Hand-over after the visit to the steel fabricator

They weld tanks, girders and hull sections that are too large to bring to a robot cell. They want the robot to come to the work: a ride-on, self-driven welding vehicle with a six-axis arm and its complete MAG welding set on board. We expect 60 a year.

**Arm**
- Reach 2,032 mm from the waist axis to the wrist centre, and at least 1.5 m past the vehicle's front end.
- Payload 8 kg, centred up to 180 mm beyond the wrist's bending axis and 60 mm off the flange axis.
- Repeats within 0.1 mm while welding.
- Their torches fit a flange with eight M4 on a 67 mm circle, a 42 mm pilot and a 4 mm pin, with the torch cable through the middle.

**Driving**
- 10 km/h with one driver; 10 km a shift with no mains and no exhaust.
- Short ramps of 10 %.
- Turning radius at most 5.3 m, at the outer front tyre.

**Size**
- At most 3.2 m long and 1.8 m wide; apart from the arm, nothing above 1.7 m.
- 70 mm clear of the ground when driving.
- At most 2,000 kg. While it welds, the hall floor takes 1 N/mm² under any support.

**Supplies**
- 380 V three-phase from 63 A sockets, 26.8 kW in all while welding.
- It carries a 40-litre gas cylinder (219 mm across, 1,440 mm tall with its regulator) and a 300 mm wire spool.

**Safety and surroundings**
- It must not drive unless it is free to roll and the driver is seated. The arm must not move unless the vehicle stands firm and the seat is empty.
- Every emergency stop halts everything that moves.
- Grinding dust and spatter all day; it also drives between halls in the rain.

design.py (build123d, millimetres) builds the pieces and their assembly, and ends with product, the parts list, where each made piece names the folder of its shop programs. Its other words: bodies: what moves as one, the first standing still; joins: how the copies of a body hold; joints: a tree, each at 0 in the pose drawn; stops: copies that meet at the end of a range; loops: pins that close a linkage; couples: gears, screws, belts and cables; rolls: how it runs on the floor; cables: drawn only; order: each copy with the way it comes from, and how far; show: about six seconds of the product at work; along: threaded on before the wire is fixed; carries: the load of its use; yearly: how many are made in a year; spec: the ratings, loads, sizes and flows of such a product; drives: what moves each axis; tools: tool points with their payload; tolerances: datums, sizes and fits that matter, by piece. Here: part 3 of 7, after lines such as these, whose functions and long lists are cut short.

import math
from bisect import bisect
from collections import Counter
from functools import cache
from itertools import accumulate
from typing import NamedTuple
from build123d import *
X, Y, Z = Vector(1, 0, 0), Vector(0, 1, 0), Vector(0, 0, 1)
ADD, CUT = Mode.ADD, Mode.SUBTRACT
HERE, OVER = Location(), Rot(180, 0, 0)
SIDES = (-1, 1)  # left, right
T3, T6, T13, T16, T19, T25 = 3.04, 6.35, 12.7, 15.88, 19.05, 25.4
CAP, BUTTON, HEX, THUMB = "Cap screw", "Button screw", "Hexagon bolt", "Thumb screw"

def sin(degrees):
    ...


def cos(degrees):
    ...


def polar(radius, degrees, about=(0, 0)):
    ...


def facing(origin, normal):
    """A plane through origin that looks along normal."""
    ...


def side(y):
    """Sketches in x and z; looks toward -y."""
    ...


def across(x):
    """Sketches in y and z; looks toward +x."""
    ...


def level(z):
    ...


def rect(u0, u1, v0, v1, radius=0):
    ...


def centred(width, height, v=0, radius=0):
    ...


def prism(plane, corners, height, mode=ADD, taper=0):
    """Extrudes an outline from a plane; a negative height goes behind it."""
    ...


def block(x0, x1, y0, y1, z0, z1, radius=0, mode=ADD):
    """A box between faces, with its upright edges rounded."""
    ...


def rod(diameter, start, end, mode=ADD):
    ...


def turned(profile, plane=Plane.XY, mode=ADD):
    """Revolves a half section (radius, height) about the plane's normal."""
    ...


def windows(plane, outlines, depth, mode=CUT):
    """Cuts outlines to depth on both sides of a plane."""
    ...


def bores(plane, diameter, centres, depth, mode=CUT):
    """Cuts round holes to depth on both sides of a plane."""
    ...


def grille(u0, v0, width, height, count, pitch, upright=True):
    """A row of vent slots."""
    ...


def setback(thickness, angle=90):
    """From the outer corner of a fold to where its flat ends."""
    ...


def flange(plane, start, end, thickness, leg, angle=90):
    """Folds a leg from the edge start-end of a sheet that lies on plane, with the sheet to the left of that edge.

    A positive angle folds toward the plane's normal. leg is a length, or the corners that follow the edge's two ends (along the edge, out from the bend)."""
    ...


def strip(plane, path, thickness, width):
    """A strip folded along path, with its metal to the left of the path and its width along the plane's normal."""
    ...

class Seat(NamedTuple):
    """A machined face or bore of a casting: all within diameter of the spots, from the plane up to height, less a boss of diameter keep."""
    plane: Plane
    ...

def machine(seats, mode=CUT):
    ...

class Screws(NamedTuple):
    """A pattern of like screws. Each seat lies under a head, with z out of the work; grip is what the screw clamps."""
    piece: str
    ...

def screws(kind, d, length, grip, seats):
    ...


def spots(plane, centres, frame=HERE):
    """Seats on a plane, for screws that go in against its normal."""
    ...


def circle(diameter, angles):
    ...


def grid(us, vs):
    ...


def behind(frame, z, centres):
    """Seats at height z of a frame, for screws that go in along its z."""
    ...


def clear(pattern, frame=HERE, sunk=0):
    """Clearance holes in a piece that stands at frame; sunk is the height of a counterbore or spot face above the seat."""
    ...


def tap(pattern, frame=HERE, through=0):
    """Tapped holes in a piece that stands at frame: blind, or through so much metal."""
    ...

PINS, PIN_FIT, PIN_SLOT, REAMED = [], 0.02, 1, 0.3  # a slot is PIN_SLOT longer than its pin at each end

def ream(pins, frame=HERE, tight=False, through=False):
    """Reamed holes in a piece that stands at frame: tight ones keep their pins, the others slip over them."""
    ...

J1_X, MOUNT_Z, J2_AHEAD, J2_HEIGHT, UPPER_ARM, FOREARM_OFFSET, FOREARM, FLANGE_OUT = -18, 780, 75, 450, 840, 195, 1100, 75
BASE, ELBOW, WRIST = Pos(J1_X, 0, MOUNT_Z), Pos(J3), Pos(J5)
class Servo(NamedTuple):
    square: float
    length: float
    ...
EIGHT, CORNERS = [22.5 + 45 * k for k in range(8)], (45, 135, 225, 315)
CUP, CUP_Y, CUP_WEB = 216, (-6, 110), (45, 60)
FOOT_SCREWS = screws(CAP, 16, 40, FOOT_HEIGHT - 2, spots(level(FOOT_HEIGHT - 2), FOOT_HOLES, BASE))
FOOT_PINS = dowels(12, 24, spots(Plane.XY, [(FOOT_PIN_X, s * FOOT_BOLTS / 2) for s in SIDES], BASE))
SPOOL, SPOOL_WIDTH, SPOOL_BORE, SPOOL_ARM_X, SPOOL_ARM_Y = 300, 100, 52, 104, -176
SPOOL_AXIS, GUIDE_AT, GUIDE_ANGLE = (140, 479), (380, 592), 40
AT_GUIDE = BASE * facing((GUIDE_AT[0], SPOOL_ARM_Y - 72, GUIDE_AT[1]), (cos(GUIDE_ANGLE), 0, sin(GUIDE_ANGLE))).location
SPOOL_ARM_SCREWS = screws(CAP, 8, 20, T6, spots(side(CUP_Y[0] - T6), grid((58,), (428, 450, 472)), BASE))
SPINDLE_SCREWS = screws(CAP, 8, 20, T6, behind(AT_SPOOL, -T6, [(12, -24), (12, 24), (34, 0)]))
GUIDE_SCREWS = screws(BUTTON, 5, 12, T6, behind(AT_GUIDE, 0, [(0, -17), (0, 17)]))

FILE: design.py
def make_spool_arm():
    back, wall = setback(T6), SPOOL_ARM_X
    reach = GUIDE_AT[0] + (T6 - back) * cos(GUIDE_ANGLE), GUIDE_AT[1] + (T6 - back) * sin(GUIDE_ANGLE)
    low, high = polar(32, GUIDE_ANGLE - 90, reach), polar(32, GUIDE_ANGLE + 90, reach)
    leg = side(SPOOL_ARM_Y)
    with BuildPart() as part:
        strip(level(410), [(42, CUP_Y[0] - T6), (wall - T6, CUP_Y[0] - T6), (wall - T6, SPOOL_ARM_Y - T6), (wall + back + 4, SPOOL_ARM_Y - T6)], T6, 110)
        prism(leg, [(wall + back + 4, 410), (200, 430, 30), polar(-50, GUIDE_ANGLE, low), low, high, polar(-50, GUIDE_ANGLE, high), (190, 520, 30), (wall + back + 4, 520)], T6)
        flange(leg, low, high, T6, [(64, 88, 8), (0, 88, 8)])
        clear(SPOOL_ARM_SCREWS, BASE)
        clear(SPINDLE_SCREWS, BASE)
        clear(GUIDE_SCREWS, BASE)
        bores(Plane(BASE.inverse() * AT_GUIDE), 13, [(0, 0)], 10)
    return part.part


# ================================================================ The cart

# Frame
PEDESTAL_THICK, PEDESTAL_SHIM = 24, 0.91  # faced from 25.4 plate; the shims under its corners
BEAM_Y, BEAM_X, BEAM_TOP, BEAM_UNDER, BELLY_Z, PEDESTAL = 150, (-170, 2030), MOUNT_Z - PEDESTAL_THICK, 410, 575, 380
STEP_X, STEP_TOP = J1_X + PEDESTAL / 2 + 2, BEAM_TOP - PEDESTAL_SHIM  # the beam's nose is stepped down for the plate that the pedestal is bolted to
STEP_Z, STEP_HALF, BOLT_Y, BOLT_X = STEP_TOP - T19, PEDESTAL / 2 - 3, 166, (60, 125)
BEAM_HOLES, BEAM_WINDOW = [(x, 668) for x in (654, 1008, 1362)], (560, 1290, 330, BELLY_Z - T13)
FLOOR_X, FLOOR_Y, FLOOR_Z, RIB_FOOT, RIB_X = (420, 1426), 560, 210, 113, (420, 1217, 1410)
FLOOR_UNDER, SPINE_Z = FLOOR_Z - T19, BEAM_TOP + T13
HOUSE_Y, DECK_X, DECK_Y, DECK_Z = 390, 1475, 585, 540 + T13
TAIL_X, POST, POST_X, POST_TOP, TUBE_CORNER = BEAM_X[1] + T16, 76.2, 2075, 1400, 9
EARTH_LUG, EARTH_AT = 50.8, (840, 100)
BATTERY_X, BATTERY_Y, BATTERY_Z = (755, 960), (-BEAM_Y, 245), (BEAM_WINDOW[2] + T6, 548)  # it slides out between pedals and seat, and is clear of the beam short of the side boards
WELD_LUG, EARTH_BOSS, TANK_BOSS = 25, (22.225, T16), (25.4, T13)

# Running gear
WHEELBASE, TRACK, TYRE, TYRE_WIDTH, HUB_FACE, WHEEL_CIRCLE, RIM_DISC = 1690, 1040, 508, 145, 40, 100, 5
AXLE_Z, AXLE_WIDTH, AXLE_HEIGHT, AXLE_Y, PAD_Z = TYRE / 2, 76.2, 101.6, 380, 299
KINGPIN_Y, KINGPIN, KNUCKLE, BUSH, BUSH_FLANGE, LUG, PIN_FLOAT = 425, 20, 57.15, 23, 1.5, 56, 1.5
ARM_Z, TRACK_EYE, LEVER, LINK_PIN, LINK_PLAY = 142, (150, 388), 135, 12, (20 - T19) / 2
ROD_EYE, ROD_SHANK, LINK_START, LOCK_NUT = 32, 62, 44, (18, 6)  # rod ends: head, length from its centre, where the bar begins; their nuts
GEARBOX, COLUMN_LEAN, COLUMN_LENGTH, STEERING_RATIO, HANDWHEEL = (530, -435), 5.4, 560, 14, 340
LOCK = (-20, 22.5)  # of the pitman arm, to the right and the left: either way the inner wheel turns 24.3 degrees and the outer 21.6, on a radius of 4,700
SERRATION, SERRATION_TEETH, SECTOR_STUB = (30.5, 34), 36, (20, 1.5, 32)
PITMAN_WASHER, PITMAN_NUT = (21, 60, 4), (30, 18, 24)  # the nut's flats, its hexagon and its whole height
AXLE_RATIO, MOTOR_BEHIND, TRACTION_MOTOR = 20, 135, Servo(180, 255, 14, 114, 200, 10, 28, 45)
WHEEL_AT = {(x, s): facing((x, s * TRACK / 2, AXLE_Z), Y * s).location for x in (0, WHEELBASE) for s in SIDES}
KNUCKLE_AT = {s: Pos(0, s * KINGPIN_Y, AXLE_Z) * Rot(0, 0, 90 - 90 * s) for s in SIDES}
ARM_AT = {s: Pos(0, s * KINGPIN_Y, ARM_Z + T16 / 2) * Rot(90 - 90 * s, 0, 0) for s in SIDES}
TRACK_ROD_AT = Pos(TRACK_EYE[0], -TRACK_EYE[1], ARM_Z + T16 + LINK_PLAY + T19 / 2) * Rot(0, 0, 90)
DRAG_LINK_AT = Pos(0, LEVER - KINGPIN_Y, ARM_Z - T19 / 2 - LINK_PLAY)
ROD_END_AT = [at * end for at, length in ((TRACK_ROD_AT, 2 * TRACK_EYE[1]), (DRAG_LINK_AT, GEARBOX[0])) for end in (HERE, Pos(length, 0, 0) * Rot(0, 0, 180))]
PITMAN_LENGTH = LEVER - KINGPIN_Y - GEARBOX[1]
LINK_PINS = [Pos(TRACK_EYE[0], s * TRACK_EYE[1], ARM_Z + T16) for s in SIDES] + [Pos(x, LEVER - KINGPIN_Y, ARM_Z) * OVER for x in (0, GEARBOX[0])]
AT_GEARBOX = Pos(*GEARBOX, FLOOR_Z)
AT_COLUMN = AT_GEARBOX * Pos(0, 0, 110) * Rot(0, COLUMN_LEAN, 0)
AT_HANDWHEEL = AT_COLUMN * Pos(0, 0, COLUMN_LENGTH)
AT_AXLE = Pos(WHEELBASE, 0, AXLE_Z)
AT_TRACTION = facing((WHEELBASE + MOTOR_BEHIND, -50, AXLE_Z), Y).location

# Jacks
JACK_BARREL, JACK_ROD, JACK_Z, JACK_REACH, JACK_FOOT, JACK_STROKE = 72, 30, (153, 412), 47, 200, (-55, 95)
JACK_LIFT = 15  # the rear barrels hang higher, as the loaded tail sinks further
JACK_AT = [Pos(354, s * 430, 0) for s in SIDES] + [Pos(TAIL_X + JACK_REACH, s * 500, JACK_LIFT) * Rot(0, 0, 180) for s in SIDES]
JACK_FOOT_AT = [at * Pos(0, 0, -at.position.Z) for at in JACK_AT]  # all feet stand on the floor
JACK_RANGE = [[end + at.position.Z for end in JACK_STROKE] for at in JACK_AT]
BOSS_TOP, JACK_BOSS, JACK_COLLAR = T13 + 44, 75, 125
JACK_SWITCH_BAR = 5  # 980 N: over the 2 bar of the return spring, and half of what the lightest jack keeps with the arm far out and braking

# Mudguards: centres, and the angles of their saddles
GUARD, GUARD_Y, GUARD_LIP, GUARD_START, SADDLE_Y, STAY = 310, (430, 600), 30, -8, 572, (50.8, 25.4)
GUARD_CENTRE, SADDLE_ANGLES = {0: (-3, 243), WHEELBASE: (1688, 220)}, {0: (90,), WHEELBASE: (42, 135)}
GUARD_SLIT, GUARD_SLITS = (4, 5, 6), range(12, 168, 10)  # the slits beside the lip: width, from the edge, and degrees long; where they start
STAY_RADIUS = GUARD + T3 + 19
GUARD_AT = [Pos(u, s * sum(GUARD_Y) / 2, v) for u, v in GUARD_CENTRE.values() for s in SIDES]
SADDLE_AT = [Pos(GUARD_CENTRE[x][0], s * SADDLE_Y, GUARD_CENTRE[x][1]) * Rot(0, 90 - angle, 0) * Rot(0, 0, 90 + 90 * s) for x in GUARD_CENTRE for s in SIDES for angle in SADDLE_ANGLES[x]]
STAY_AT = [at * Pos(0, 0, STAY_RADIUS) for at in SADDLE_AT]
LAMP_AT = [Pos(GUARD_CENTRE[0][0], s * 385, GUARD_CENTRE[0][1] + STAY_RADIUS + STAY[1] / 2) for s in SIDES]

# Nose, cowl and seat
SKIRT_TOP, SKIRT_LEAN, SKIRT_LENGTH, RUBBER, NOSE_X = 604, 21, 550, 3, -235
SKIRT = Plane((BEAM_X[0], 0, SKIRT_TOP), x_dir=(sin(SKIRT_LEAN), 0, cos(SKIRT_LEAN)), z_dir=(-cos(SKIRT_LEAN), 0, sin(SKIRT_LEAN))).offset(T6)
COVER_AT = [Pos(J1_X, 0, 0) * Rot(0, 0, angle) for angle in (0, -90, 180)]
COWL_Y, TOE_X = (-556, -290), 451
COWL = [(429, 214), (560, 214), (518, 503), (620, 605), (634, 764), (529, 837), (221, 695), (220, 634)]
TIES, TIE = [(520, 809), (610, 748), (463, 703), (499, 630), (604, 621)], 19.05
DASH = facing((COWL[5][0], GEARBOX[1], COWL[5][1]), (COWL[5][1] - COWL[4][1], 0, COWL[4][0] - COWL[5][0]))
KNEE_PANEL = facing((COWL[3][0], GEARBOX[1], COWL[3][1]), (COWL[4][1] - COWL[3][1], 0, COWL[3][0] - COWL[4][0]))
BUTTON_AT = [KNEE_PANEL.location * Pos(72, 92), *(DASH.location * Pos(66, v) for v in (62, -76))]  # the stop faces the driver, clear of the wheel
KNEE_BUTTON_AT = [KNEE_PANEL.location * Pos(-72, v) for v in (104, 48)]  # lamp switch, start button
HUMP, HUMP_Y = [(x, COWL[6][1] + (x - COWL[6][0]) * (COWL[5][1] - COWL[6][1]) / (COWL[5][0] - COWL[6][0])) for x in (262, 445)], (-520, -330)
BOARD_X, BOARD_WIDTH, BOARD_Z = (475, 895), 310, (143, 415)
SILL_X, SILL_FOOT = (430, 1130), 140
BOX_X, BOX_Y, BOX_TOP, TRAY_X, TRAY_Y, TRAY_TOP = (1000, 1372), (-530, -240), 392, (977, 1339), (-690, -250), 548
SEAT_Y, CUSHION_TOP = sum(TRAY_Y) / 2, 682
SEAT_SOCKET, CUSHION_UNDER = (1280, SEAT_Y), 566  # the seat switch has its socket under the cushion
AT_SEAT = Pos(0, SEAT_Y, 0)

# Oil tank, screen cabinet and breaker cabinet
TANK_X, TANK_Y, TANK_TOP, TANK_SLOPE, CABINET_TOP = (1657, 1985), (-DECK_Y - T3, -330), 870, 59, 1266
tank_slope = lambda z: (TANK_X[0] - (TANK_TOP - z) * cos(TANK_SLOPE) / sin(TANK_SLOPE), z)
TANK_FLOOR, FILLER_TOP, FILLER_Y, FILLER_AT = 578, 857, (-545, -375), (1596, -460)
CABINET = [(TANK_Y[1], TANK_TOP), (TANK_Y[1], CABINET_TOP), (-500, CABINET_TOP), (TANK_Y[0], 1050), (TANK_Y[0], TANK_TOP)]
SLOPE = facing((sum(TANK_X) / 2, *CABINET[2]), (0, CABINET[3][1] - CABINET_TOP, CABINET[2][0] - CABINET[3][0]))
AT_SCREEN, HINGE_V, HINGE_HEIGHT, LID_LENGTH = SLOPE.location * Pos(3, -112), -20, 14, 226
AT_HANDLE, HANDLE_CENTRES = SLOPE.location * Pos(82, 150), 120
HINGE_AT = [SLOPE.location * Pos(s * 140, HINGE_V) for s in SIDES]
AT_PUMP, AT_FILTER = Pos(1830, -460, TANK_TOP), Pos(TANK_X[1], -455, 1130)
INTERLOCK, STANDOFF, INTERLOCK_HOLES = (160, 90, 1.6), 10, grid((-75, 75), (-40, 40)) + grid((-6,), (-24, 24))
AT_INTERLOCK = side(TANK_Y[1] - STANDOFF).location * Pos(1812, 1175)  # reached with the cabinet's front off
AT_RELAY, AT_CONTACTOR = (side(TANK_Y[1]).location * Pos(x, z) for x, z in ((1694, 1160), (1940, 1165)))
TERMINAL_Y, TERMINAL_PITCH = INTERLOCK[1] / 2 - 6, 5.08
LOWER_TERMINALS = {"supply": -64, "screen": -50, "beacon": -36, "stop board": -22, "safety relay": -8, "jack supply": 11, "traction": 27, "arm A": 43, "arm B": 58}  # x of the first pole
FUSE_AT = (-58, -24)
UPPER_TERMINALS = [-42 + 25 * k for k in range(5)]  # four jacks and the seat
AT_MANOMETER = across(TANK_X[1]).location * Pos(-468, 1214)
AT_SIGHT_GLASS, SIGHT_CENTRES, DRAIN_AT = across(TANK_X[1] + TANK_BOSS[1]).location * Pos(-545, 760), 127, (-480, 599)
BREAKER_X, BREAKER_Y, BREAKER_TOP = (1630, 1985), (330, DECK_Y), 1300
BREAKER_MIDDLE = (sum(BREAKER_X) / 2, sum(BREAKER_Y) / 2)
BREAKER_JAMBS, SILL, DRIP_EDGE, GASKET, DOOR_LIFT, DOOR_OPEN = (30, 60), 30, 15, (12, 3), 2, 200  # front and rear; the gasket's width and thickness
BREAKER_MOUTH = (BREAKER_X[0] + BREAKER_JAMBS[0], BREAKER_X[1] - BREAKER_JAMBS[1])
AT_BREAKER = facing((sum(BREAKER_MOUTH) / 2, BREAKER_Y[0] + T3, 1000), Y).location
DOOR_X, DOOR_Z, DOOR_FACE = (BREAKER_X[0] + 6, BREAKER_X[1] - 41), (DECK_Z + 6, BREAKER_TOP - 6), DECK_Y + DOOR_LIFT + T3
DOOR_HINGE_AT = [Plane((DOOR_X[1] + 4, DECK_Y, z), x_dir=-Z, z_dir=Y).location for z in (680, 1180)]
AT_LOCK, LOCK_DEPTH = facing((BREAKER_MOUTH[0] + 26, DOOR_FACE, 930), Y).location, 18
AT_MAIN_SWITCH, SWITCH_BODY = across(BREAKER_X[1]).location * Pos(480, 1150), 66
AT_PLUG_HOLDER = across(BREAKER_X[1]).location * Pos(480, 900)
GLANDS = {"M40": (40, 46, 28), "M20": (20, 24, 12)}  # thread, across flats, largest cable
GLAND_AT = {size: [side(BREAKER_Y[0]).location * Pos(x, 680) for x in xs] for size, xs in (("M40", (1910, 1835)), ("M20", (1700, 1760)))}
EARTH_BOSS_AT = [Pos(1760, 520, DECK_Z), Pos(1850, 520, DECK_Z + T3), side(DECK_Y + DOOR_LIFT).location * Pos(1860, 720) * Rot(0, 0, 90)]  # frame, cabinet, door
EARTH_TAG_AT = [at * Pos(0, 0, EARTH_BOSS[1]) for at in EARTH_BOSS_AT]

# Equipment on the spine, the right side and the tail
DUCT_X, DUCT_Y, DUCT_TOP = (390, 1540), 112, 832
CONTROLLER_X, CONTROLLER_Y, CONTROLLER_Z, RAIL_X = (1600, 1922), (-300, 170), (868, 1267), (1640, 1850)
CASE_X, CASE_Y, CASE_TOP = (575, 1160), (270, FLOOR_Y), 635
CLEANER_X, CLEANER_Y, CLEANER_Z = (-80, 60), (300, 500), (800, 1070)
CYLINDER, CYLINDER_AT, CYLINDER_FOOT, STAND_AT, STAND_TOP, STAND, STAND_WALL = 219, (1260, 680), 110, (1260, 500), 1200, 48.3, 3.2
CYLINDER_RINGS = (217, 898)  # above its foot
SHELF_X, SHELF_Y, SHELF_TOP, GUARD_RAIL = (TAIL_X, 2496), (-230, 390), 175, 31.75
RAIL_AT, RAIL_TOP, RAIL_BEND, RAIL_WALL = (2420, -190, 350), 448, 80, 3
SOURCE_X, SOURCE_Y, SOURCE_Z = (2085, 2380), (-200, 360), (215, 730)
HANGER_Z, HANGER_HALF, HANGER_WIDTH, RUNG, RUNG_CIRCLE, HANGER_EYE = (1012, 1450), (155, 260), 155, 25.4, 210, 160
HANGER_MIDDLE = sum(HANGER_Z) / 2
CHEEK_AT = [Pos(POST_X + T3, 0, HANGER_MIDDLE) * Rot(0, 0, 180), Pos(POST_X + HANGER_WIDTH, 0, HANGER_MIDDLE)]
ROOF_X, ROOF_Y, ROOF = (1785, 2385), 300, 10
CHEEK_FLANGE, ROOF_SCREW_Y = 30, 110
CASE_HOLE, HOSE_HOLE = (340, 540), (-381, 930)  # cable ways
BOX_WINDOW, BACK_WINDOW = (1025, 1198, 318, 378, 20), (1922, 1976, 903, 1030, 14)  # cable ways
MAINS_CABLE = 26  # 4 x 16 mm2
CLIP_WALL, CLIP_REACH = 2.3, 8  # from the cable's skin to a clip's outside, and to its screw
BRAKE_HOSE, HOSE_Y, UNION, UNION_NUT = 6, -220, (610, -450), (18, 6)  # the rear brakes' line passes the floor ahead of the pedal, and runs under it
HOSE_CLIP_AT = [Plane((x, HOSE_Y, FLOOR_UNDER), x_dir=Y, z_dir=-Z).location for x in (800, 1060, 1320)]
AT_UNION = Pos(*UNION, FLOOR_UNDER)
AT_CLIP = Plane((POST_X - POST / 2 - 11, POST / 2, 900), x_dir=X, z_dir=Y).location  # holds the mains cable
GROMMET_AT = [across(CASE_X[1] - T3).location * Pos(*CASE_HOLE), across(TANK_X[1] - T3).location * Pos(*HOSE_HOLE)]


def sideways(y, centres):
    """Seats on both sides of the cart, for screws that go in toward its middle."""
    return [facing((x, s * y, z), Y * s).location for s in SIDES for x, z in centres]


def from_below(z, centres):
    return behind(HERE, z, centres)


def under_floor(x, y):
    return screws(CAP, 8, 30, T19, from_below(FLOOR_UNDER, grid(x, y)))


SHIM_AT = [Pos(J1_X + a * sum(BOLT_X) / 2, b * BOLT_Y, STEP_TOP) for a, b in grid(SIDES, SIDES)]
PEDESTAL_BOLTS = screws(CAP, 12, 35, BEAM_TOP - STEP_Z, [seat for at in SHIM_AT for seat in behind(at, -T19, [(s * (BOLT_X[1] - BOLT_X[0]) / 2, 0) for s in SIDES])])
TOWER_SCREWS = screws(HEX, 12, 40, T19, sideways(BEAM_Y + T19, grid((-45, 45), (440, 492))))
KINGPIN_SCREWS = screws(CAP, 10, 20, 2.5, [at * Pos(0, 0, -AXLE_HEIGHT / 2 - T19 - PIN_FLOAT - 2.5) * OVER for at in KNUCKLE_AT.values()])
PIN_RADIUS = KINGPIN / 2 - 0.02
PIN_LOCKS = screws(CAP, 8, 20, PIN_RADIUS + 20 - LUG / 2, [at * across(PIN_RADIUS + 20).location * Pos(0, (AXLE_HEIGHT + T19) / 2) for at in KNUCKLE_AT.values()])  # their tips hold the kingpins
HUB_SCREWS = screws(CAP, 10, 35, T19, [seat for at in KNUCKLE_AT.values() for seat in spots(side(KNUCKLE / 2), grid((-40, 40), (-30, 30)), at)])
WHEEL_BOLTS = screws(HEX, 12, 25, RIM_DISC, [seat for at in WHEEL_AT.values() for seat in spots(level(HUB_FACE + RIM_DISC), circle(WHEEL_CIRCLE, range(10, 360, 90)), at)])  # they have cone seats and a fine thread
AXLE_SCREWS = screws(CAP, 12, 35, 14, from_below(PAD_Z - 14, grid((WHEELBASE - 54, WHEELBASE + 54), [s * (HOUSE_Y - T25 / 2) for s in SIDES])))
TRACTION_SCREWS = screws(CAP, 10, 30, TRACTION_MOTOR.plate, behind(AT_TRACTION, -TRACTION_MOTOR.plate, circle(TRACTION_MOTOR.circle, CORNERS)))
GEARBOX_SCREWS = under_floor((GEARBOX[0] - 42, GEARBOX[0] + 42), (GEARBOX[1] - 42, GEARBOX[1] + 42))
HANDWHEEL_SCREW = screws(CAP, 8, 20, 6, spots(level(6), [(0, 0)], AT_HANDWHEEL))
JACK_SCREWS = screws(CAP, 12, 30, 12, [seat for at in JACK_AT for seat in spots(facing((JACK_REACH - 12, 0, 0), -X), grid((-47, 47), (-250, -385)), at)])
SADDLE_SCREWS = screws(BUTTON, 8, 20, T3, [seat for at in STAY_AT for seat in spots(side(-T3), [(-13, 0), (13, 0)], at)])
LAMP_SCREWS = screws(CAP, 6, 16, 6, [seat for at in LAMP_AT for seat in spots(level(6), [(0, -25), (0, 25)], at)])
NOSE_PANEL_SCREWS = screws(BUTTON, 8, 20, T3, from_below(BEAM_UNDER - T3, grid((-150, -115), [s * (BEAM_Y - T19 / 2) for s in SIDES])))
SKIRT_RAIL_SCREWS = screws(CAP, 8, 20, T6, spots(facing((BEAM_X[0] - T6, 0, 0), -X), grid((-90, 90), (-SKIRT_TOP - 34,))))
SKIRT_SCREWS = screws(BUTTON, 6, 12, RUBBER + T3, spots(SKIRT.offset(RUBBER + T3), grid((-36,), range(-300, 301, 150))))
PEDESTAL_SCREWS = screws(BUTTON, 6, 12, T3, [seat for at in COVER_AT for seat in spots(side(-PEDESTAL / 2 - T3), grid((-172, 0, 172), (764,)), at)])
COWL_SPOTS = TIES + grid((TOE_X + T19 / 2,), (232, 466))

COWL_OUT_SCREWS = screws(BUTTON, 8, 20, T3, spots(side(COWL_Y[0]), COWL_SPOTS))
COWL_IN_SCREWS = screws(BUTTON, 8, 20, T3, [facing((x, COWL_Y[1], z), Y).location for x, z in COWL_SPOTS])
PEDAL_AT = [Pos(690, y, FLOOR_Z) for y in (-450, -330)]
PEDAL_SCREWS = under_floor((650, 730), (-450, -330))
BOARD_SLOTS = (45, BOARD_WIDTH - 45)
BOARD_SCREWS = screws(BUTTON, 6, 16, T3, spots(side(-FLOOR_Y - T3), [(x + u + s * 14, FLOOR_Z - T19 / 2) for x in BOARD_X for u in BOARD_SLOTS for s in SIDES]))
SILL_SCREWS = screws(BUTTON, 8, 20, T3, [facing((x, FLOOR_Y + T3, FLOOR_Z - T19 / 2), Y).location for x in (SILL_X[0] + 96, SILL_X[1] - 96)])
EARTH_SCREWS = screws(HEX, 8, 16, 0, spots(side(-FLOOR_Y), [(EARTH_AT[0] + u, EARTH_AT[1] + 22) for u in (-12, 12)]))
BATTERY_SCREWS = screws(CAP, 8, 20, 4, spots(side(BATTERY_Y[0] - 4), grid((BATTERY_X[0] + 25, BATTERY_X[1] - 25), (BEAM_WINDOW[2] - 16,))))
DRIVER_SCREWS = under_floor((1050, 1180), (-480, -300))
CHARGER_SCREWS = under_floor((1262, 1338), (-480, -300))
COOLER_SCREWS, COMPRESSOR_SCREWS = under_floor((620, 800), (320, 510)), under_floor((890, 1110), (320, 510))
FOOT_WIDTH, PANEL_GAP = 30, 0.5
BOX_SCREWS = screws(BUTTON, 8, 20, T3, spots(level(FLOOR_Z + T3), grid((BOX_X[0] - 18, BOX_X[1] + 18), (BOX_Y[0] + 40, BOX_Y[1] - 40))))
SEAT_SCREWS = screws(CAP, 8, 20, T3, from_below(TRAY_TOP - T3, grid((1020, 1300), (SEAT_Y - 150, SEAT_Y + 150))))
CASE_SCREWS = screws(BUTTON, 8, 20, T3, spots(level(FLOOR_Z + T3), grid((CASE_X[0] - 18, CASE_X[1] + 18), (CASE_Y[0] + 40, CASE_Y[1] - 40))))
TRANSFORMER_SCREWS = screws(CAP, 6, 12, 4, spots(level(CASE_TOP + 4), grid((612, 913), (320, 510))))
TANK_LIP_SCREWS = screws(BUTTON, 6, 12, T3, spots(side(TANK_Y[0]), grid((1512, 1932), (DECK_Z - T13 / 2,))))
TANK_FOOT_SCREWS = screws(BUTTON, 8, 20, T3, spots(level(DECK_Z + T3), grid((1540, 1930), (TANK_Y[1] + 18,))))
FILLER_SCREWS = screws(BUTTON, 5, 10, 4, spots(level(FILLER_TOP + T3 + 4), [polar(34, a, FILLER_AT) for a in (90, 210, 330)]))
PUMP_SCREWS = screws(CAP, 6, 16, 6, spots(level(6), grid((-108, 108), (-20, 62)), AT_PUMP))
SCREEN_SCREWS = screws(BUTTON, 5, 10, 4, spots(level(4), grid((-106, 106), (-74, 74)), AT_SCREEN))
HINGE_SCREWS = screws(BUTTON, 3, 6, 3, [seat for at in HINGE_AT for seat in spots(level(3), [(-8, -24), (8, -24)], at)])
LID_SCREWS = screws(BUTTON, 3, 6, 3, [seat for at in HINGE_AT for seat in spots(level(T3 + 3), [(-8, 32), (8, 32)], at)])
HANDLE_SCREWS = screws(BUTTON, 5, 12, T3, spots(level(T3), [(s * HANDLE_CENTRES / 2, 0) for s in SIDES], AT_HANDLE))
FILTER_SCREWS = screws(CAP, 6, 16, 6, spots(across(6), [(52, -22), (-52, -22)], AT_FILTER))
CABINET_LUG_X = (TANK_X[0] + T3 + WELD_LUG / 2, TANK_X[1] - T3 - WELD_LUG / 2)
FRONT_SCREWS = screws(BUTTON, 6, 12, T3, spots(side(TANK_Y[0]), [(sum(TANK_X) / 2, TANK_TOP + WELD_LUG / 2)]) + spots(level(CABINET_TOP), grid(CABINET_LUG_X, (-420,))))
SERVICE_SCREWS = screws(BUTTON, 6, 12, T3, [facing((x, CASE_Y[1], z), Y).location for x, z in
                                            grid((CASE_X[0] + T3 + WELD_LUG / 2, CASE_X[1] - T3 - WELD_LUG / 2), (250, 420, 600)) + [(sum(CASE_X) / 2, CASE_TOP - T3 - WELD_LUG / 2)]])
UNDER_DASH = DASH.from_local_coords((46, 0, -T3 - WELD_LUG / 2))
DASH_SCREWS = screws(BUTTON, 6, 12, T3, [Plane((UNDER_DASH.X, y, UNDER_DASH.Z), x_dir=DASH.x_dir, z_dir=Y * s).location for y, s in zip(COWL_Y, SIDES)])
LUG_AT = [seat * Pos(0, 0, -T3) for seat in FRONT_SCREWS.seats + SERVICE_SCREWS.seats + DASH_SCREWS.seats]
SIGHT_SCREWS = screws(HEX, 12, 25, 14, spots(level(14), [(0, s * SIGHT_CENTRES / 2) for s in SIDES], AT_SIGHT_GLASS))  # hollow
DRAIN_PLUG = screws(HEX, 12, 12, 0, spots(across(TANK_X[1] + TANK_BOSS[1]), [DRAIN_AT]))
TANK_BOSS_AT = [seat * Pos(0, 0, -pattern.grip - TANK_BOSS[1]) for pattern in (SIGHT_SCREWS, DRAIN_PLUG) for seat in pattern.seats]
RELAY_SCREWS, CONTACTOR_SCREWS = (screws(CAP, 5, 12, 6, spots(level(6), [(0, -62), (0, 62)], at)) for at in (AT_RELAY, AT_CONTACTOR))
INTERLOCK_SCREWS = screws(CAP, 3, 6, INTERLOCK[2], spots(level(INTERLOCK[2]), INTERLOCK_HOLES, AT_INTERLOCK))
BREAKER_FOOT_SCREWS = screws(BUTTON, 8, 20, T3, spots(level(DECK_Z + T3), grid((BREAKER_MOUTH[0] + 18, BREAKER_MOUTH[1] - 18), (BREAKER_MIDDLE[1] - 50, BREAKER_MIDDLE[1] + 90))))
BREAKER_SCREWS = screws(CAP, 5, 12, 6, spots(level(6), grid((-105, 105), (-150, 150)), AT_BREAKER))
JAMB_SCREWS = screws(BUTTON, 3, 6, 3, [seat for at in DOOR_HINGE_AT for seat in spots(level(3), [(-8, -24), (8, -24)], at)])
DOOR_SCREWS = screws(BUTTON, 3, 6, 3, [seat for at in DOOR_HINGE_AT for seat in spots(level(DOOR_LIFT + T3 + 3), [(-8, 32), (8, 32)], at)])
TONGUE_SCREW = screws(BUTTON, 5, 12, 2.2, behind(AT_LOCK, -LOCK_DEPTH - 7, [(0, 0)]))
SWITCH_SCREWS = screws(BUTTON, 5, 10, 4, spots(level(4), grid((-42, 42), (-42, 42)), AT_MAIN_SWITCH))
HOLDER_SCREWS = screws(BUTTON, 5, 10, 4, spots(level(4), grid((-46, 46), (-46, 46)), AT_PLUG_HOLDER))
DUCT_SCREWS = screws(BUTTON, 6, 12, T3, spots(level(SPINE_Z + T3), grid((440, 965, 1490), [s * (DUCT_Y + 18) for s in SIDES])))
RAIL_FOOT_SCREWS = screws(CAP, 8, 20, T6, spots(level(SPINE_Z + T6), grid([x - 34 for x in RAIL_X], (-95, 95))))
CONTROLLER_SCREWS = screws(CAP, 8, 20, T6, from_below(CONTROLLER_Z[0] - T6, grid([x + 34 for x in RAIL_X], (CONTROLLER_Y[0] + 30, CONTROLLER_Y[1] - 10))))
CONTROLLER_DOOR_SCREWS = screws(CAP, 6, 30, 20, [facing((CONTROLLER_X[0], y, z), -X).location for y, z in grid((CONTROLLER_Y[0] + 22, CONTROLLER_Y[1] - 22), (CONTROLLER_Z[0] + 22, CONTROLLER_Z[1] - 22))])
BRACKET_SCREWS = screws(CAP, 8, 20, T6, [facing((x, BEAM_Y + T6, 614), Y).location for x in (-55, 35)])
CLEANER_SCREWS = screws(CAP, 8, 20, T6, from_below(CLEANER_Z[0] - T6, grid((-55, 35), (350, 470))))
CRADLE_SCREWS = screws(CAP, 8, 25, T6, [facing((CYLINDER_AT[0] + u, FLOOR_Y + T6, FLOOR_Z - T19 / 2), Y).location for u in (-80, -55, 55, 80)])
KEEPER_SCREWS = screws(HEX, 6, 16, T6, spots(level(STAND_TOP + 2 * T6), [(CYLINDER_AT[0] + s * 130, CYLINDER_AT[1] - 15) for s in SIDES]))
TAIL_SCREWS = screws(HEX, 12, 25, T6, spots(across(TAIL_X + T6), grid((-190, 80, 350), (290,))))
SOURCE_SCREWS = screws(CAP, 8, 20, T6, from_below(SHELF_TOP - T6, grid((SOURCE_X[0] + 40, SOURCE_X[1] - 40), (SOURCE_Y[0] + 50, SOURCE_Y[1] - 50))))
HANGER_SCREWS = screws(BUTTON, 6, 10, T3, spots(across(POST_X + T3), grid((-16, 16), (HANGER_MIDDLE - 150, HANGER_MIDDLE + 150))))
ROOF_SCREWS = screws(THUMB, 6, 20, ROOF, [at * Pos(setback(T3) + CHEEK_FLANGE / 2, ROOF_SCREW_Y, HANGER_Z[1] - HANGER_MIDDLE + ROOF) for at in CHEEK_AT])
CLIP_SCREW = screws(CAP, 5, 8, 1.8, spots(level(1.8), [(MAINS_CABLE / 2 + CLIP_REACH, 0)], AT_CLIP))
HOSE_CLIP_SCREWS = screws(CAP, 5, 8, 1.8, [seat for at in HOSE_CLIP_AT for seat in spots(level(1.8), [(BRAKE_HOSE / 2 + CLIP_REACH, 0)], at)])
BONDING_SCREWS = screws(CAP, 8, 16, 2, [at * Pos(0, 0, 2) for at in EARTH_TAG_AT])
CLINCHED = {5: (FILLER_SCREWS, SCREEN_SCREWS, BREAKER_SCREWS, SWITCH_SCREWS, RELAY_SCREWS, CONTACTOR_SCREWS, HOLDER_SCREWS), 6: (PUMP_SCREWS, FILTER_SCREWS, TRANSFORMER_SCREWS, ROOF_SCREWS)}
NUT_AT = {d: [seat * Pos(0, 0, -pattern.grip - T3) * OVER for pattern in patterns for seat in pattern.seats] for d, patterns in CLINCHED.items()}


# ---------------------------------------------------------------- The welded frame

def make_beam_side():
    """The left one; the right one is the same plate."""
    with BuildPart() as part:
        prism(side(T19 - BEAM_Y), [(BEAM_X[0], BEAM_UNDER), (200, BEAM_UNDER), (FLOOR_X[0], FLOOR_Z), (FLOOR_X[1], FLOOR_Z), (1540, 390), (BEAM_X[1], 390), (BEAM_X[1], BEAM_TOP),
                                   (STEP_X, BEAM_TOP), (STEP_X, STEP_Z), (BEAM_X[0], STEP_Z)], T19)
        windows(side(-BEAM_Y), [rect(*BEAM_WINDOW, 30)], 30)
        bores(side(-BEAM_Y), 64, BEAM_HOLES, 30)
        tap(BATTERY_SCREWS, through=T19)
        tap(TOWER_SCREWS, through=T19)
        tap(BRACKET_SCREWS, RIGHT_BEAM_SIDE, through=T19)
        tap(NOSE_PANEL_SCREWS)
    return part.part


RIGHT_BEAM_SIDE = Pos(0, 2 * BEAM_Y - T19, 0)


def make_beam_top():
    with BuildPart() as part:
        block(STEP_X, POST_X + 10, -BEAM_Y, BEAM_Y, BEAM_TOP, SPINE_Z)
        tap(DUCT_SCREWS, through=T13)
        tap(RAIL_FOOT_SCREWS, through=T13)
    return part.part


def make_beam_belly():
    with BuildPart() as part:
        block(BEAM_X[0] + T19, BEAM_X[1], T19 - BEAM_Y, BEAM_Y - T19, BELLY_Z, BELLY_Z + T13)
    return part.part


def make_beam_front():
    with BuildPart() as part:
        block(BEAM_X[0], BEAM_X[0] + T19, T19 - BEAM_Y, BEAM_Y - T19, BEAM_UNDER, STEP_Z)
        tap(SKIRT_RAIL_SCREWS, through=T19)
    return part.part


def make_pedestal_seat():
    """Welded into the beam's nose, and left as it is welded"""
    with BuildPart() as part:
        block(J1_X - STEP_HALF, STEP_X, -STEP_HALF, STEP_HALF, STEP_Z, STEP_TOP)
        bores(level(STEP_TOP), 200, [(J1_X, 0)], 30)
        clear(PEDESTAL_BOLTS)
    return part.part


def make_pedestal_shim():
    """Each corner gets the gauge, from 0.3 to 1.52, on which the pedestal lies without rocking, so that its bolts don't bend it"""
    with BuildPart() as part:
        prism(Plane.XY, centred(116, 40, radius=4), PEDESTAL_SHIM)
        clear(PEDESTAL_BOLTS, SHIM_AT[0])
    return part.part


def pedestal_plate(thickness):
    with BuildPart() as part:
        block(J1_X - PEDESTAL / 2, J1_X + PEDESTAL / 2, -PEDESTAL / 2, PEDESTAL / 2, BEAM_TOP, BEAM_TOP + thickness)
        bores(level(MOUNT_Z), 120, [(J1_X, 0)], 30)
    return part.part


PEDESTAL_SEATS = [Seat(Plane((J1_X, 0, MOUNT_Z)), 545, 5, keep=180)]  # a collar stays, inside the hollow base
PEDESTAL_HOLES = [polar(75, angle, (J1_X, 0)) for angle in CORNERS]  # for the fixture, and then for cable ties


def make_pedestal():
    """Faced, tapped and reamed as a loose plate, and bolted on the finished frame; its top stays bare."""
    with BuildPart() as part:
        add(pedestal_plate(T25))
        machine(PEDESTAL_SEATS)
        bores(level(MOUNT_Z), 9, PEDESTAL_HOLES, 30)
        tap(FOOT_SCREWS, through=T25)
        tap(PEDESTAL_BOLTS, through=T25)
        tap(PEDESTAL_SCREWS)
        ream(FOOT_PINS, tight=True)
    return part.part


def make_battery_shelf():
    with BuildPart() as part:
        block(BATTERY_X[0] - 5, BATTERY_X[1] + 5, *BATTERY_Y, BEAM_WINDOW[2], BATTERY_Z[0])
    return part.part


@cache
def make_weld_lug():
    with BuildPart() as part:
        block(-WELD_LUG / 2, WELD_LUG / 2, -WELD_LUG / 2, WELD_LUG / 2, -T13, 0)
        bores(Plane.XY, 6, [(0, 0)], 20)  # M6
    return part.part


def boss(size, thread):
    with BuildPart() as part:
        rod(size[0], (0, 0, 0), (0, 0, size[1]))
        bores(Plane.XY, thread, [(0, 0)], 20)
    return part.part


@cache
def make_earth_boss():
    """Welded on; its face and its M8 thread stay bare."""
    return boss(EARTH_BOSS, 8)


@cache
def make_tank_boss():
    """Welded on oil-tight; M12."""
    return boss(TANK_BOSS, 12)


def make_floor():
    with BuildPart() as part:
        block(*FLOOR_X, -FLOOR_Y, FLOOR_Y, FLOOR_UNDER, FLOOR_Z)
        bores(level(FLOOR_Z), 64, [GEARBOX], 30)
        bores(level(FLOOR_Z), 12.5, [UNION], 30)
        for pattern in (GEARBOX_SCREWS, PEDAL_SCREWS, DRIVER_SCREWS, CHARGER_SCREWS, COOLER_SCREWS, COMPRESSOR_SCREWS):
            clear(pattern)
        tap(BOX_SCREWS, through=T19)
        tap(CASE_SCREWS, through=T19)
        tap(BOARD_SCREWS)
        tap(SILL_SCREWS)
        tap(CRADLE_SCREWS)
        tap(HOSE_CLIP_SCREWS)
    return part.part


def make_floor_rib():
    """The lower notch passes the drag link, the upper one the brake line."""
    with BuildPart() as part:
        prism(across(0), [(-FLOOR_Y, FLOOR_UNDER), (-FLOOR_Y, RIB_FOOT + 25), (25 - FLOOR_Y, RIB_FOOT), (-345, RIB_FOOT), (-345, ARM_Z + 12, 8), (-255, ARM_Z + 12, 8), (-255, RIB_FOOT),
                          (FLOOR_Y - 25, RIB_FOOT), (FLOOR_Y, RIB_FOOT + 25), (FLOOR_Y, FLOOR_UNDER)], T16)
        bores(across(0), 36, [(HOSE_Y, FLOOR_UNDER)], 20)
    return part.part


def make_wheel_house():
    """The left one. It stands on the rear axle."""
    with BuildPart() as part:
        prism(side(T25 - HOUSE_Y), [(1406, FLOOR_Z), (WHEELBASE - 130, FLOOR_Z), (WHEELBASE - 80, PAD_Z), (WHEELBASE + 80, PAD_Z), (WHEELBASE + 130, FLOOR_Z), (BEAM_X[1], FLOOR_Z),
                                    (BEAM_X[1], DECK_Z - T13), (DECK_X, DECK_Z - T13), (1406, 480)], T25)
        tap(AXLE_SCREWS)
    return part.part


def deck(way):
    with BuildPart() as part:
        block(DECK_X, BEAM_X[1], *sorted((way * BEAM_Y, way * DECK_Y)), DECK_Z - T13, DECK_Z)
        bores(level(DECK_Z), 64, [(1800, way * 230)], 20)  # cable way
        if way < 0:
            tap(TANK_LIP_SCREWS)
        tap(TANK_FOOT_SCREWS if way < 0 else BREAKER_FOOT_SCREWS, through=T13)
    return part.part


def make_left_deck():
    return deck(-1)


def make_right_deck():
    return deck(1)


def make_bulkhead():
    with BuildPart() as part:
        prism(across(BEAM_X[1]), [(-FLOOR_Y - 5, 130 + JACK_LIFT, 10), (FLOOR_Y + 5, 130 + JACK_LIFT, 10), (FLOOR_Y + 5, 425), (430, DECK_Z), (-430, DECK_Z), (-FLOOR_Y - 5, 425)], T16)
        tap(JACK_SCREWS, through=T16)
        tap(TAIL_SCREWS, through=T16)
    return part.part


def make_jack_post():
    """Stands in the frame of its jack."""
    with BuildPart() as part:
        prism(across(JACK_REACH), rect(-68, 68, RIB_FOOT + 20, JACK_Z[1], 8), T19)
        tap(JACK_SCREWS, JACK_AT[0], through=T19)
    return part.part


def make_toe_board():
    with BuildPart() as part:
        block(TOE_X, TOE_X + T19, COWL_Y[0] + T3, COWL_Y[1] - T3, FLOOR_Z, 485)
        tap(COWL_OUT_SCREWS)
        tap(COWL_IN_SCREWS)
    return part.part


def make_earth_lug():
    """Its two bolts take a strap to the work or to an earth rod."""
    with BuildPart() as part:
        block(EARTH_AT[0] - EARTH_LUG / 2, EARTH_AT[0] + EARTH_LUG / 2, -FLOOR_Y, EARTH_LUG - FLOOR_Y, EARTH_AT[1], FLOOR_UNDER)
        tap(EARTH_SCREWS)
    return part.part


def stay(index, root):
    """A bar from the frame out to a mudguard's saddle."""
    with BuildPart() as part:
        block(-STAY[0] / 2, STAY[0] / 2, 0, SADDLE_Y - root, -STAY[1] / 2, STAY[1] / 2)
        tap(SADDLE_SCREWS, STAY_AT[index])
        tap(LAMP_SCREWS, STAY_AT[index], through=STAY[1])
    return part.part


def make_front_stay():
    return stay(0, BEAM_Y)


def make_rear_stay():
    return stay(2, HOUSE_Y)


def box_tube(plane, width, height, length):
    prism(plane, rect(-width / 2, width / 2, -height / 2, height / 2, TUBE_CORNER), length)
    prism(plane, rect(T6 - width / 2, width / 2 - T6, T6 - height / 2, height / 2 - T6, TUBE_CORNER - T6), length, CUT)


def make_hanger_post():
    with BuildPart() as part:
        box_tube(Plane((POST_X - POST / 2, 0, SPINE_Z)), POST, POST, POST_TOP - SPINE_Z)
        tap(HANGER_SCREWS, through=T6)
        tap(CLIP_SCREW, through=T6)
    return part.part


def make_cylinder_stand():
    with BuildPart() as part:
        turned(rect(STAND / 2 - STAND_WALL, STAND / 2, 0, STAND_TOP - FLOOR_Z))
    return part.part


def half_ring(z, way, outside):
    """Half a collar about the gas cylinder, which reaches past its middle to the screws."""
    x, y = CYLINDER_AT
    inner, lap = CYLINDER / 2 + 1, -15 - way * 16
    with BuildPart() as part:
        prism(level(z), [(x + u, y + v, *r) for u, v, *r in [(-148, lap, 6), (148, lap, 6), *outside, *[(-u, v, *r) for u, v, *r in outside[::-1]]]], T6)
        bores(level(z), 2 * inner, [CYLINDER_AT], 10)
        if way > 0:
            block(x - inner, x + inner, y - 40, y, z, z + T6, mode=CUT)
            clear(KEEPER_SCREWS)
        else:
            block(x - inner, x + inner, y, y + 40, z, z + T6, mode=CUT)
            tap(KEEPER_SCREWS, through=T6)
    return part.part


def make_cylinder_yoke():
    return half_ring(STAND_TOP, -1, [(148, -70, 20), (40, STAND_AT[1] - CYLINDER_AT[1] - 36, 20)])


def make_cylinder_keeper():
    return half_ring(STAND_TOP + T6, 1, [(148, 140, 130)])


# ---------------------------------------------------------------- Front axle, steering and jack feet

def make_front_axle():
    with BuildPart() as part:
        box_tube(side(AXLE_Y), AXLE_WIDTH, AXLE_HEIGHT, 2 * AXLE_Y)
    return part.part


def make_axle_tower():
    top = AXLE_Z + AXLE_HEIGHT / 2
    with BuildPart() as part:
        prism(side(-BEAM_Y), [(-28, top), (28, top), (72, BEAM_UNDER), (72, 520, 10), (-72, 520, 10), (-72, BEAM_UNDER)], T19)
        clear(TOWER_SCREWS)
    return part.part


def make_kingpin_lug():
    with BuildPart() as part:
        prism(Plane.XY, [(-LUG / 2, -115), (LUG / 2, -115), (LUG / 2, LUG / 2, LUG / 2), (-LUG / 2, LUG / 2, LUG / 2)], T19)
        bores(Plane.XY, KINGPIN, [(0, 0)], 30)
        tap(PIN_LOCKS, KNUCKLE_AT[1] * Pos(0, 0, AXLE_HEIGHT / 2), through=LUG / 2 - 4)
    return part.part


KNUCKLE_HEIGHT = AXLE_HEIGHT - 2 * BUSH_FLANGE - 1
PIN_LENGTH = AXLE_HEIGHT + 2 * T19 + PIN_FLOAT
KINGPIN_PROFILE = [(0, -PIN_LENGTH), (PIN_RADIUS - 1, -PIN_LENGTH), (PIN_RADIUS, 1 - PIN_LENGTH), (PIN_RADIUS, 0), (15, 0), (15, 5), (14, 6), (0, 6)]
KINGPIN_AT = {s: at * Pos(0, 0, AXLE_HEIGHT / 2 + T19) for s, at in KNUCKLE_AT.items()}


def make_knuckle():
    with BuildPart() as part:
        block(-KNUCKLE / 2, KNUCKLE / 2, -KNUCKLE / 2, KNUCKLE / 2, -KNUCKLE_HEIGHT / 2, KNUCKLE_HEIGHT / 2)
        bores(Plane.XY, BUSH, [(0, 0)], 60)
    return part.part


def make_hub_carrier():
    foot = ARM_Z + T16 - AXLE_Z
    with BuildPart() as part:
        prism(side(KNUCKLE / 2 + T19), [(-30, foot), (30, foot), (58, -48, 10), (58, 50, 12), (-58, 50, 12), (-58, -48, 10)], T19)
        clear(HUB_SCREWS, KNUCKLE_AT[1])
    return part.part


def make_kingpin():
    with BuildPart() as part:
        turned(KINGPIN_PROFILE)
        tap(KINGPIN_SCREWS, KINGPIN_AT[1])
    return part.part


def make_steering_arm():
    """About the kingpin; the left one is the same plate turned over."""
    eye, out = (TRACK_EYE[0], TRACK_EYE[1] - KINGPIN_Y), KNUCKLE / 2 + T19
    with BuildPart() as part:
        prism(level(-T16 / 2), [(-30, out), (-30, -20, 20), (-18, -LEVER - 18, 16), (18, -LEVER - 18, 16), (26, -42, 20), (eye[0] + 14, eye[1] - 22, 16), (eye[0] + 22, eye[1] + 12, 16), (30, out)], T16)
        bores(Plane.XY, 10, [eye, (0, -LEVER)], 10)  # M10
        bores(Plane.XY, 22, [(0, 0)], 10)  # for the key of the kingpin's screw
    return part.part


def link(length):
    """A bar between two rod ends; turning it sets its length. One thread is left-handed, and is drawn right-handed"""
    ends = [across(LINK_START).location * Rot(0, 180, 0), across(length - LINK_START).location]
    with BuildPart() as part:
        rod(T19, (LINK_START, 0, 0), (length - LINK_START, 0, 0))
        tap(Screws("", LINK_PIN, ROD_SHANK - LINK_START + 4, 0, ends, []))
    return part.part


def make_track_rod():
    return link(2 * TRACK_EYE[1])


def make_drag_link():
    return link(GEARBOX[0])


def serration(play=0):
    """The outline of the sector shaft's teeth, or with play that of their hub."""
    pitch = 360 / SERRATION_TEETH
    return [polar(diameter / 2 + play, (k + part) * pitch) for k in range(SERRATION_TEETH) for part, diameter in zip((0, 0.5), SERRATION)]


def pitman_blank():
    with BuildPart() as part:
        prism(level(ARM_Z), [(-36, -32, 26), (36, -32, 26), (17, PITMAN_LENGTH + 18, 16), (-17, PITMAN_LENGTH + 18, 16)], T16)
        bores(level(ARM_Z), 10, [(0, PITMAN_LENGTH)], 20)  # M10
        bores(level(ARM_Z), 30, [(0, 0)], 20)
    return part.part


def make_pitman_arm():
    with BuildPart() as part:
        add(pitman_blank())
        windows(level(ARM_Z), [serration(PIN_FIT)], 20)
    return part.part


BOSS_PROFILE = [(0, T13), (JACK_BOSS / 2, T13), (JACK_BOSS / 2, BOSS_TOP - 11), (27, BOSS_TOP - 7), (27, BOSS_TOP - 3), (24, BOSS_TOP), (0, BOSS_TOP)]
ROD_END = Screws("", 16, 20, 0, [Pos(0, 0, BOSS_TOP)], [])


def make_jack_foot():
    with BuildPart() as part:
        rod(JACK_FOOT, (0, 0, 0), (0, 0, T13))
    return part.part


def make_jack_collar():
    with BuildPart() as part:
        turned(rect(JACK_BOSS / 2 + 0.3, JACK_COLLAR / 2, T13, 2 * T13))
    return part.part


def make_jack_boss():
    with BuildPart() as part:
        turned(BOSS_PROFILE)
        tap(ROD_END)
    return part.part


# ---------------------------------------------------------------- Bodywork

def sector(inner, outer, start, sweep):
    arcs = [Edge.make_three_point_arc(*circle(2 * r, (start, start + sweep / 2, start + sweep))) for r in (outer, inner)]
    return Face(Wire([arcs[0], Edge.make_line(arcs[0] @ 1, arcs[1] @ 1), arcs[1], Edge.make_line(arcs[1] @ 0, arcs[0] @ 0)]))


def make_mudguard():
    """A left one; a right one is the same strip turned about."""
    half, (width, edge, sweep) = (GUARD_Y[1] - GUARD_Y[0]) / 2 - T3, GUARD_SLIT
    with BuildPart() as part:
        extrude(side(half) * sector(GUARD, GUARD + T3, GUARD_START, 180), 2 * half, dir=-Y)
        extrude([side(edge - half) * sector(GUARD - 1, GUARD + T3 + 1, GUARD_START + start, sweep) for start in GUARD_SLITS], width, dir=Y, mode=CUT)
    return part.part


def make_mudguard_lip():
    with BuildPart() as part:
        extrude(side(T3 / 2) * sector(GUARD - GUARD_LIP, GUARD + T3, GUARD_START, 180), T3, dir=-Y)
        for angle, way in ((GUARD_START, 1), (GUARD_START + 180, -1)):
            windows(side(0), [[polar(GUARD - 6, angle), polar(GUARD - GUARD_LIP, angle + 14 * way), polar(GUARD - 50, angle), polar(GUARD - 6, angle - way)]], 5)
    return part.part


LIP_AT = [at * Pos(0, s * (GUARD_Y[1] - GUARD_Y[0] - T3) / 2, 0) for at, s in zip(GUARD_AT, SIDES * 2)]


def make_mudguard_saddle():
    top = STAY_RADIUS + STAY[1] / 2
    with BuildPart() as part:
        prism(side(0), [(-62, 290), (62, 290), (50, top - 8), (50, top), (-50, top), (-50, top - 8)], T3)
        bores(side(0), 2 * (GUARD + T3), [(0, 0)], 10)
        flange(side(0), (50, top), (-50, top), T3, [(100, 120, 8), (0, 120, 8)], -90)
        clear(SADDLE_SCREWS, SADDLE_AT[0])
    return part.part


def make_pedestal_cover():
    face, half, foot = side(-PEDESTAL / 2), PEDESTAL / 2, 658 + setback(T3)
    with BuildPart() as part:
        prism(face, rect(-half, half, foot, 773), T3)
        flange(face, (20 - half, foot), (half - 20, foot), T3, 14, -90)
        windows(face, [slot for k in range(7) for slot in grille(-163 + 48 * k, 681, 5, 51, 4, 11)], 5)
        clear(PEDESTAL_SCREWS, COVER_AT[0])
    return part.part


def make_nose_panel():
    with BuildPart() as part:
        strip(side(280), [(-100, BEAM_UNDER), (NOSE_X, BEAM_UNDER), (NOSE_X, 200), (NOSE_X + 30, 170)], T3, 560)
        for z in (230, 310):
            windows(across(NOSE_X), grille(-231, z, 6, 60, 20, 24), 5)
        clear(NOSE_PANEL_SCREWS)
    return part.part


def make_skirt_rail():
    with BuildPart() as part:
        strip(side(325), [polar(58, -90 - SKIRT_LEAN, (BEAM_X[0], SKIRT_TOP)), (BEAM_X[0], SKIRT_TOP), (BEAM_X[0], SKIRT_TOP + 50)], T6, 650)
        clear(SKIRT_RAIL_SCREWS)
        tap(SKIRT_SCREWS, through=T6)
    return part.part


def make_skirt():
    half = [(-18, 325), (-190, 420, 60), (-SKIRT_LENGTH, 420, 40), (60 - SKIRT_LENGTH, 150, 200)]
    with BuildPart() as part:
        prism(SKIRT, half + [(u, -v, *r) for u, v, *r in half[::-1]], RUBBER)
        clear(SKIRT_SCREWS)
    return part.part


def make_skirt_strip():
    with BuildPart() as part:
        prism(SKIRT.offset(RUBBER), rect(-52, -20, -320, 320, 4), T3)
        clear(SKIRT_SCREWS)
    return part.part


def make_cowl_side():
    with BuildPart() as part:
        prism(side(COWL_Y[0] + T3), COWL, T3)
        clear(COWL_OUT_SCREWS)
        clear(DASH_SCREWS)
    return part.part


COWL_WIDTH = COWL_Y[1] - COWL_Y[0] - 2 * T3


def make_cowl_front():
    with BuildPart() as part:
        strip(side(COWL_Y[1] - T3), [*COWL[5:], (300.1, 473)], T3, COWL_WIDTH)
    return part.part


def make_dash():
    end = DASH.from_local_coords((4, 0))
    with BuildPart() as part:
        strip(side(COWL_Y[1] - T3), [*COWL[3:5], (end.X, end.Z)], T3, COWL_WIDTH)
        bores(DASH, 58, [(56, 0)], 10)
        for at in BUTTON_AT + KNEE_BUTTON_AT:
            bores(Plane(at), 22.5, [(0, 0)], 10)
    return part.part


def make_cowl_tie():
    with BuildPart() as part:
        rod(TIE, (0, 0, 0), (0, COWL_WIDTH, 0))
        for pattern in (COWL_OUT_SCREWS, COWL_IN_SCREWS):
            tap(pattern._replace(seats=pattern.seats[:1]), TIE_AT[0])
    return part.part


TIE_AT = [Pos(x, COWL_Y[0] + T3, z) for x, z in TIES]
HUMP_CORNERS = [HUMP[0], (288, 789), HUMP[1]]
FILLER_CORNERS = [tank_slope(690), (tank_slope(690)[0], FILLER_TOP), tank_slope(FILLER_TOP)]


def gusset(corners, y):
    """The side of a bulge on a sloping sheet."""
    with BuildPart() as part:
        prism(side(y + T3), [corners[0], (*corners[1], T3), corners[2]], T3)
    return part.part


def make_hump_side():
    return gusset(HUMP_CORNERS, HUMP_Y[0])

def make_hump():
    with BuildPart() as part:
        strip(side(HUMP_Y[1]), HUMP_CORNERS, T3, HUMP_Y[1] - HUMP_Y[0])
    return part.part


def make_side_board():
    face, back = side(-FLOOR_Y), setback(T3)
    (low, high), right = (BOARD_Z[0] + back, BOARD_Z[1]), BOARD_WIDTH - back
    with BuildPart() as part:
        prism(face, [(back + 5, low), (right - 5, low), (right - 5, low + 5), (right, low + 5), (right, high), (back, high), (back, low + 5), (back + 5, low + 5)], T3)
        flange(face, (back + 5, low), (right - 5, low), T3, [(right - back - 10, 72, 6), (0, 72, 6)])
        flange(face, (right, low + 5), (right, high), T3, [(high - low - 5, 22, 6), (0, 44)])
        flange(face, (back, high), (back, low + 5), T3, [(high - low - 5, 44), (0, 22, 6)])
        windows(face, [rect(u - 25, u + 25, FLOOR_UNDER - 5, FLOOR_UNDER - 1) for u in BOARD_SLOTS], 5)
        bores(face, 14, [(181, 164)], 5)
        clear(BOARD_SCREWS, Pos(BOARD_X[0], 0, 0))
    return part.part


def make_sill_strip():
    """Trims the floor's right edge."""
    x0, x1 = SILL_X
    with BuildPart() as part:
        prism(side(FLOOR_Y + T3), [(x0, SILL_FOOT, 4), (x1, SILL_FOOT, 4), (x1, FLOOR_Z, 4), (x0 + 50, FLOOR_Z, 4)], T3)
        clear(SILL_SCREWS)
    return part.part


def hat(plane, u0, u1, v0, v1, width):
    """A cover of top-hat section, with its feet outward."""
    strip(plane, [(u0 - FOOT_WIDTH, v0), (u0 + T3, v0), (u0 + T3, v1 - T3), (u1 - T3, v1 - T3), (u1 - T3, v0), (u1 + FOOT_WIDTH, v0)], T3, width)


def end_plate(y, u0, u1, v0, v1):
    prism(side(y + T3), [(u0, v0), (u1, v0), (u1, v1, 2 * T3), (u0, v1, 2 * T3)], T3)


def make_seat_box():
    with BuildPart() as part:
        hat(side(BOX_Y[1] - T3), *BOX_X, FLOOR_Z, BOX_TOP, BOX_Y[1] - BOX_Y[0] - 2 * T3)
        clear(BOX_SCREWS)
    return part.part


def make_seat_box_side():
    with BuildPart() as part:
        end_plate(BOX_Y[0], *BOX_X, FLOOR_Z, BOX_TOP)
        for z in (232, 308):
            windows(side(BOX_Y[0]), grille(1219, z, 5, 49, 13, 11), 5)
        windows(side(BOX_Y[0]), [rect(*BOX_WINDOW)], 5)
    return part.part


def make_seat_riser():
    with BuildPart() as part:
        prism(side(T6 / 2), [(BOX_X[0] + 20, BOX_TOP), (BOX_X[1] - 12, BOX_TOP), (TRAY_X[1] - 20, 480), (TRAY_X[1] - 20, TRAY_TOP - T3), (BOX_X[0], TRAY_TOP - T3), (BOX_X[0], 480)], T6)
    return part.part
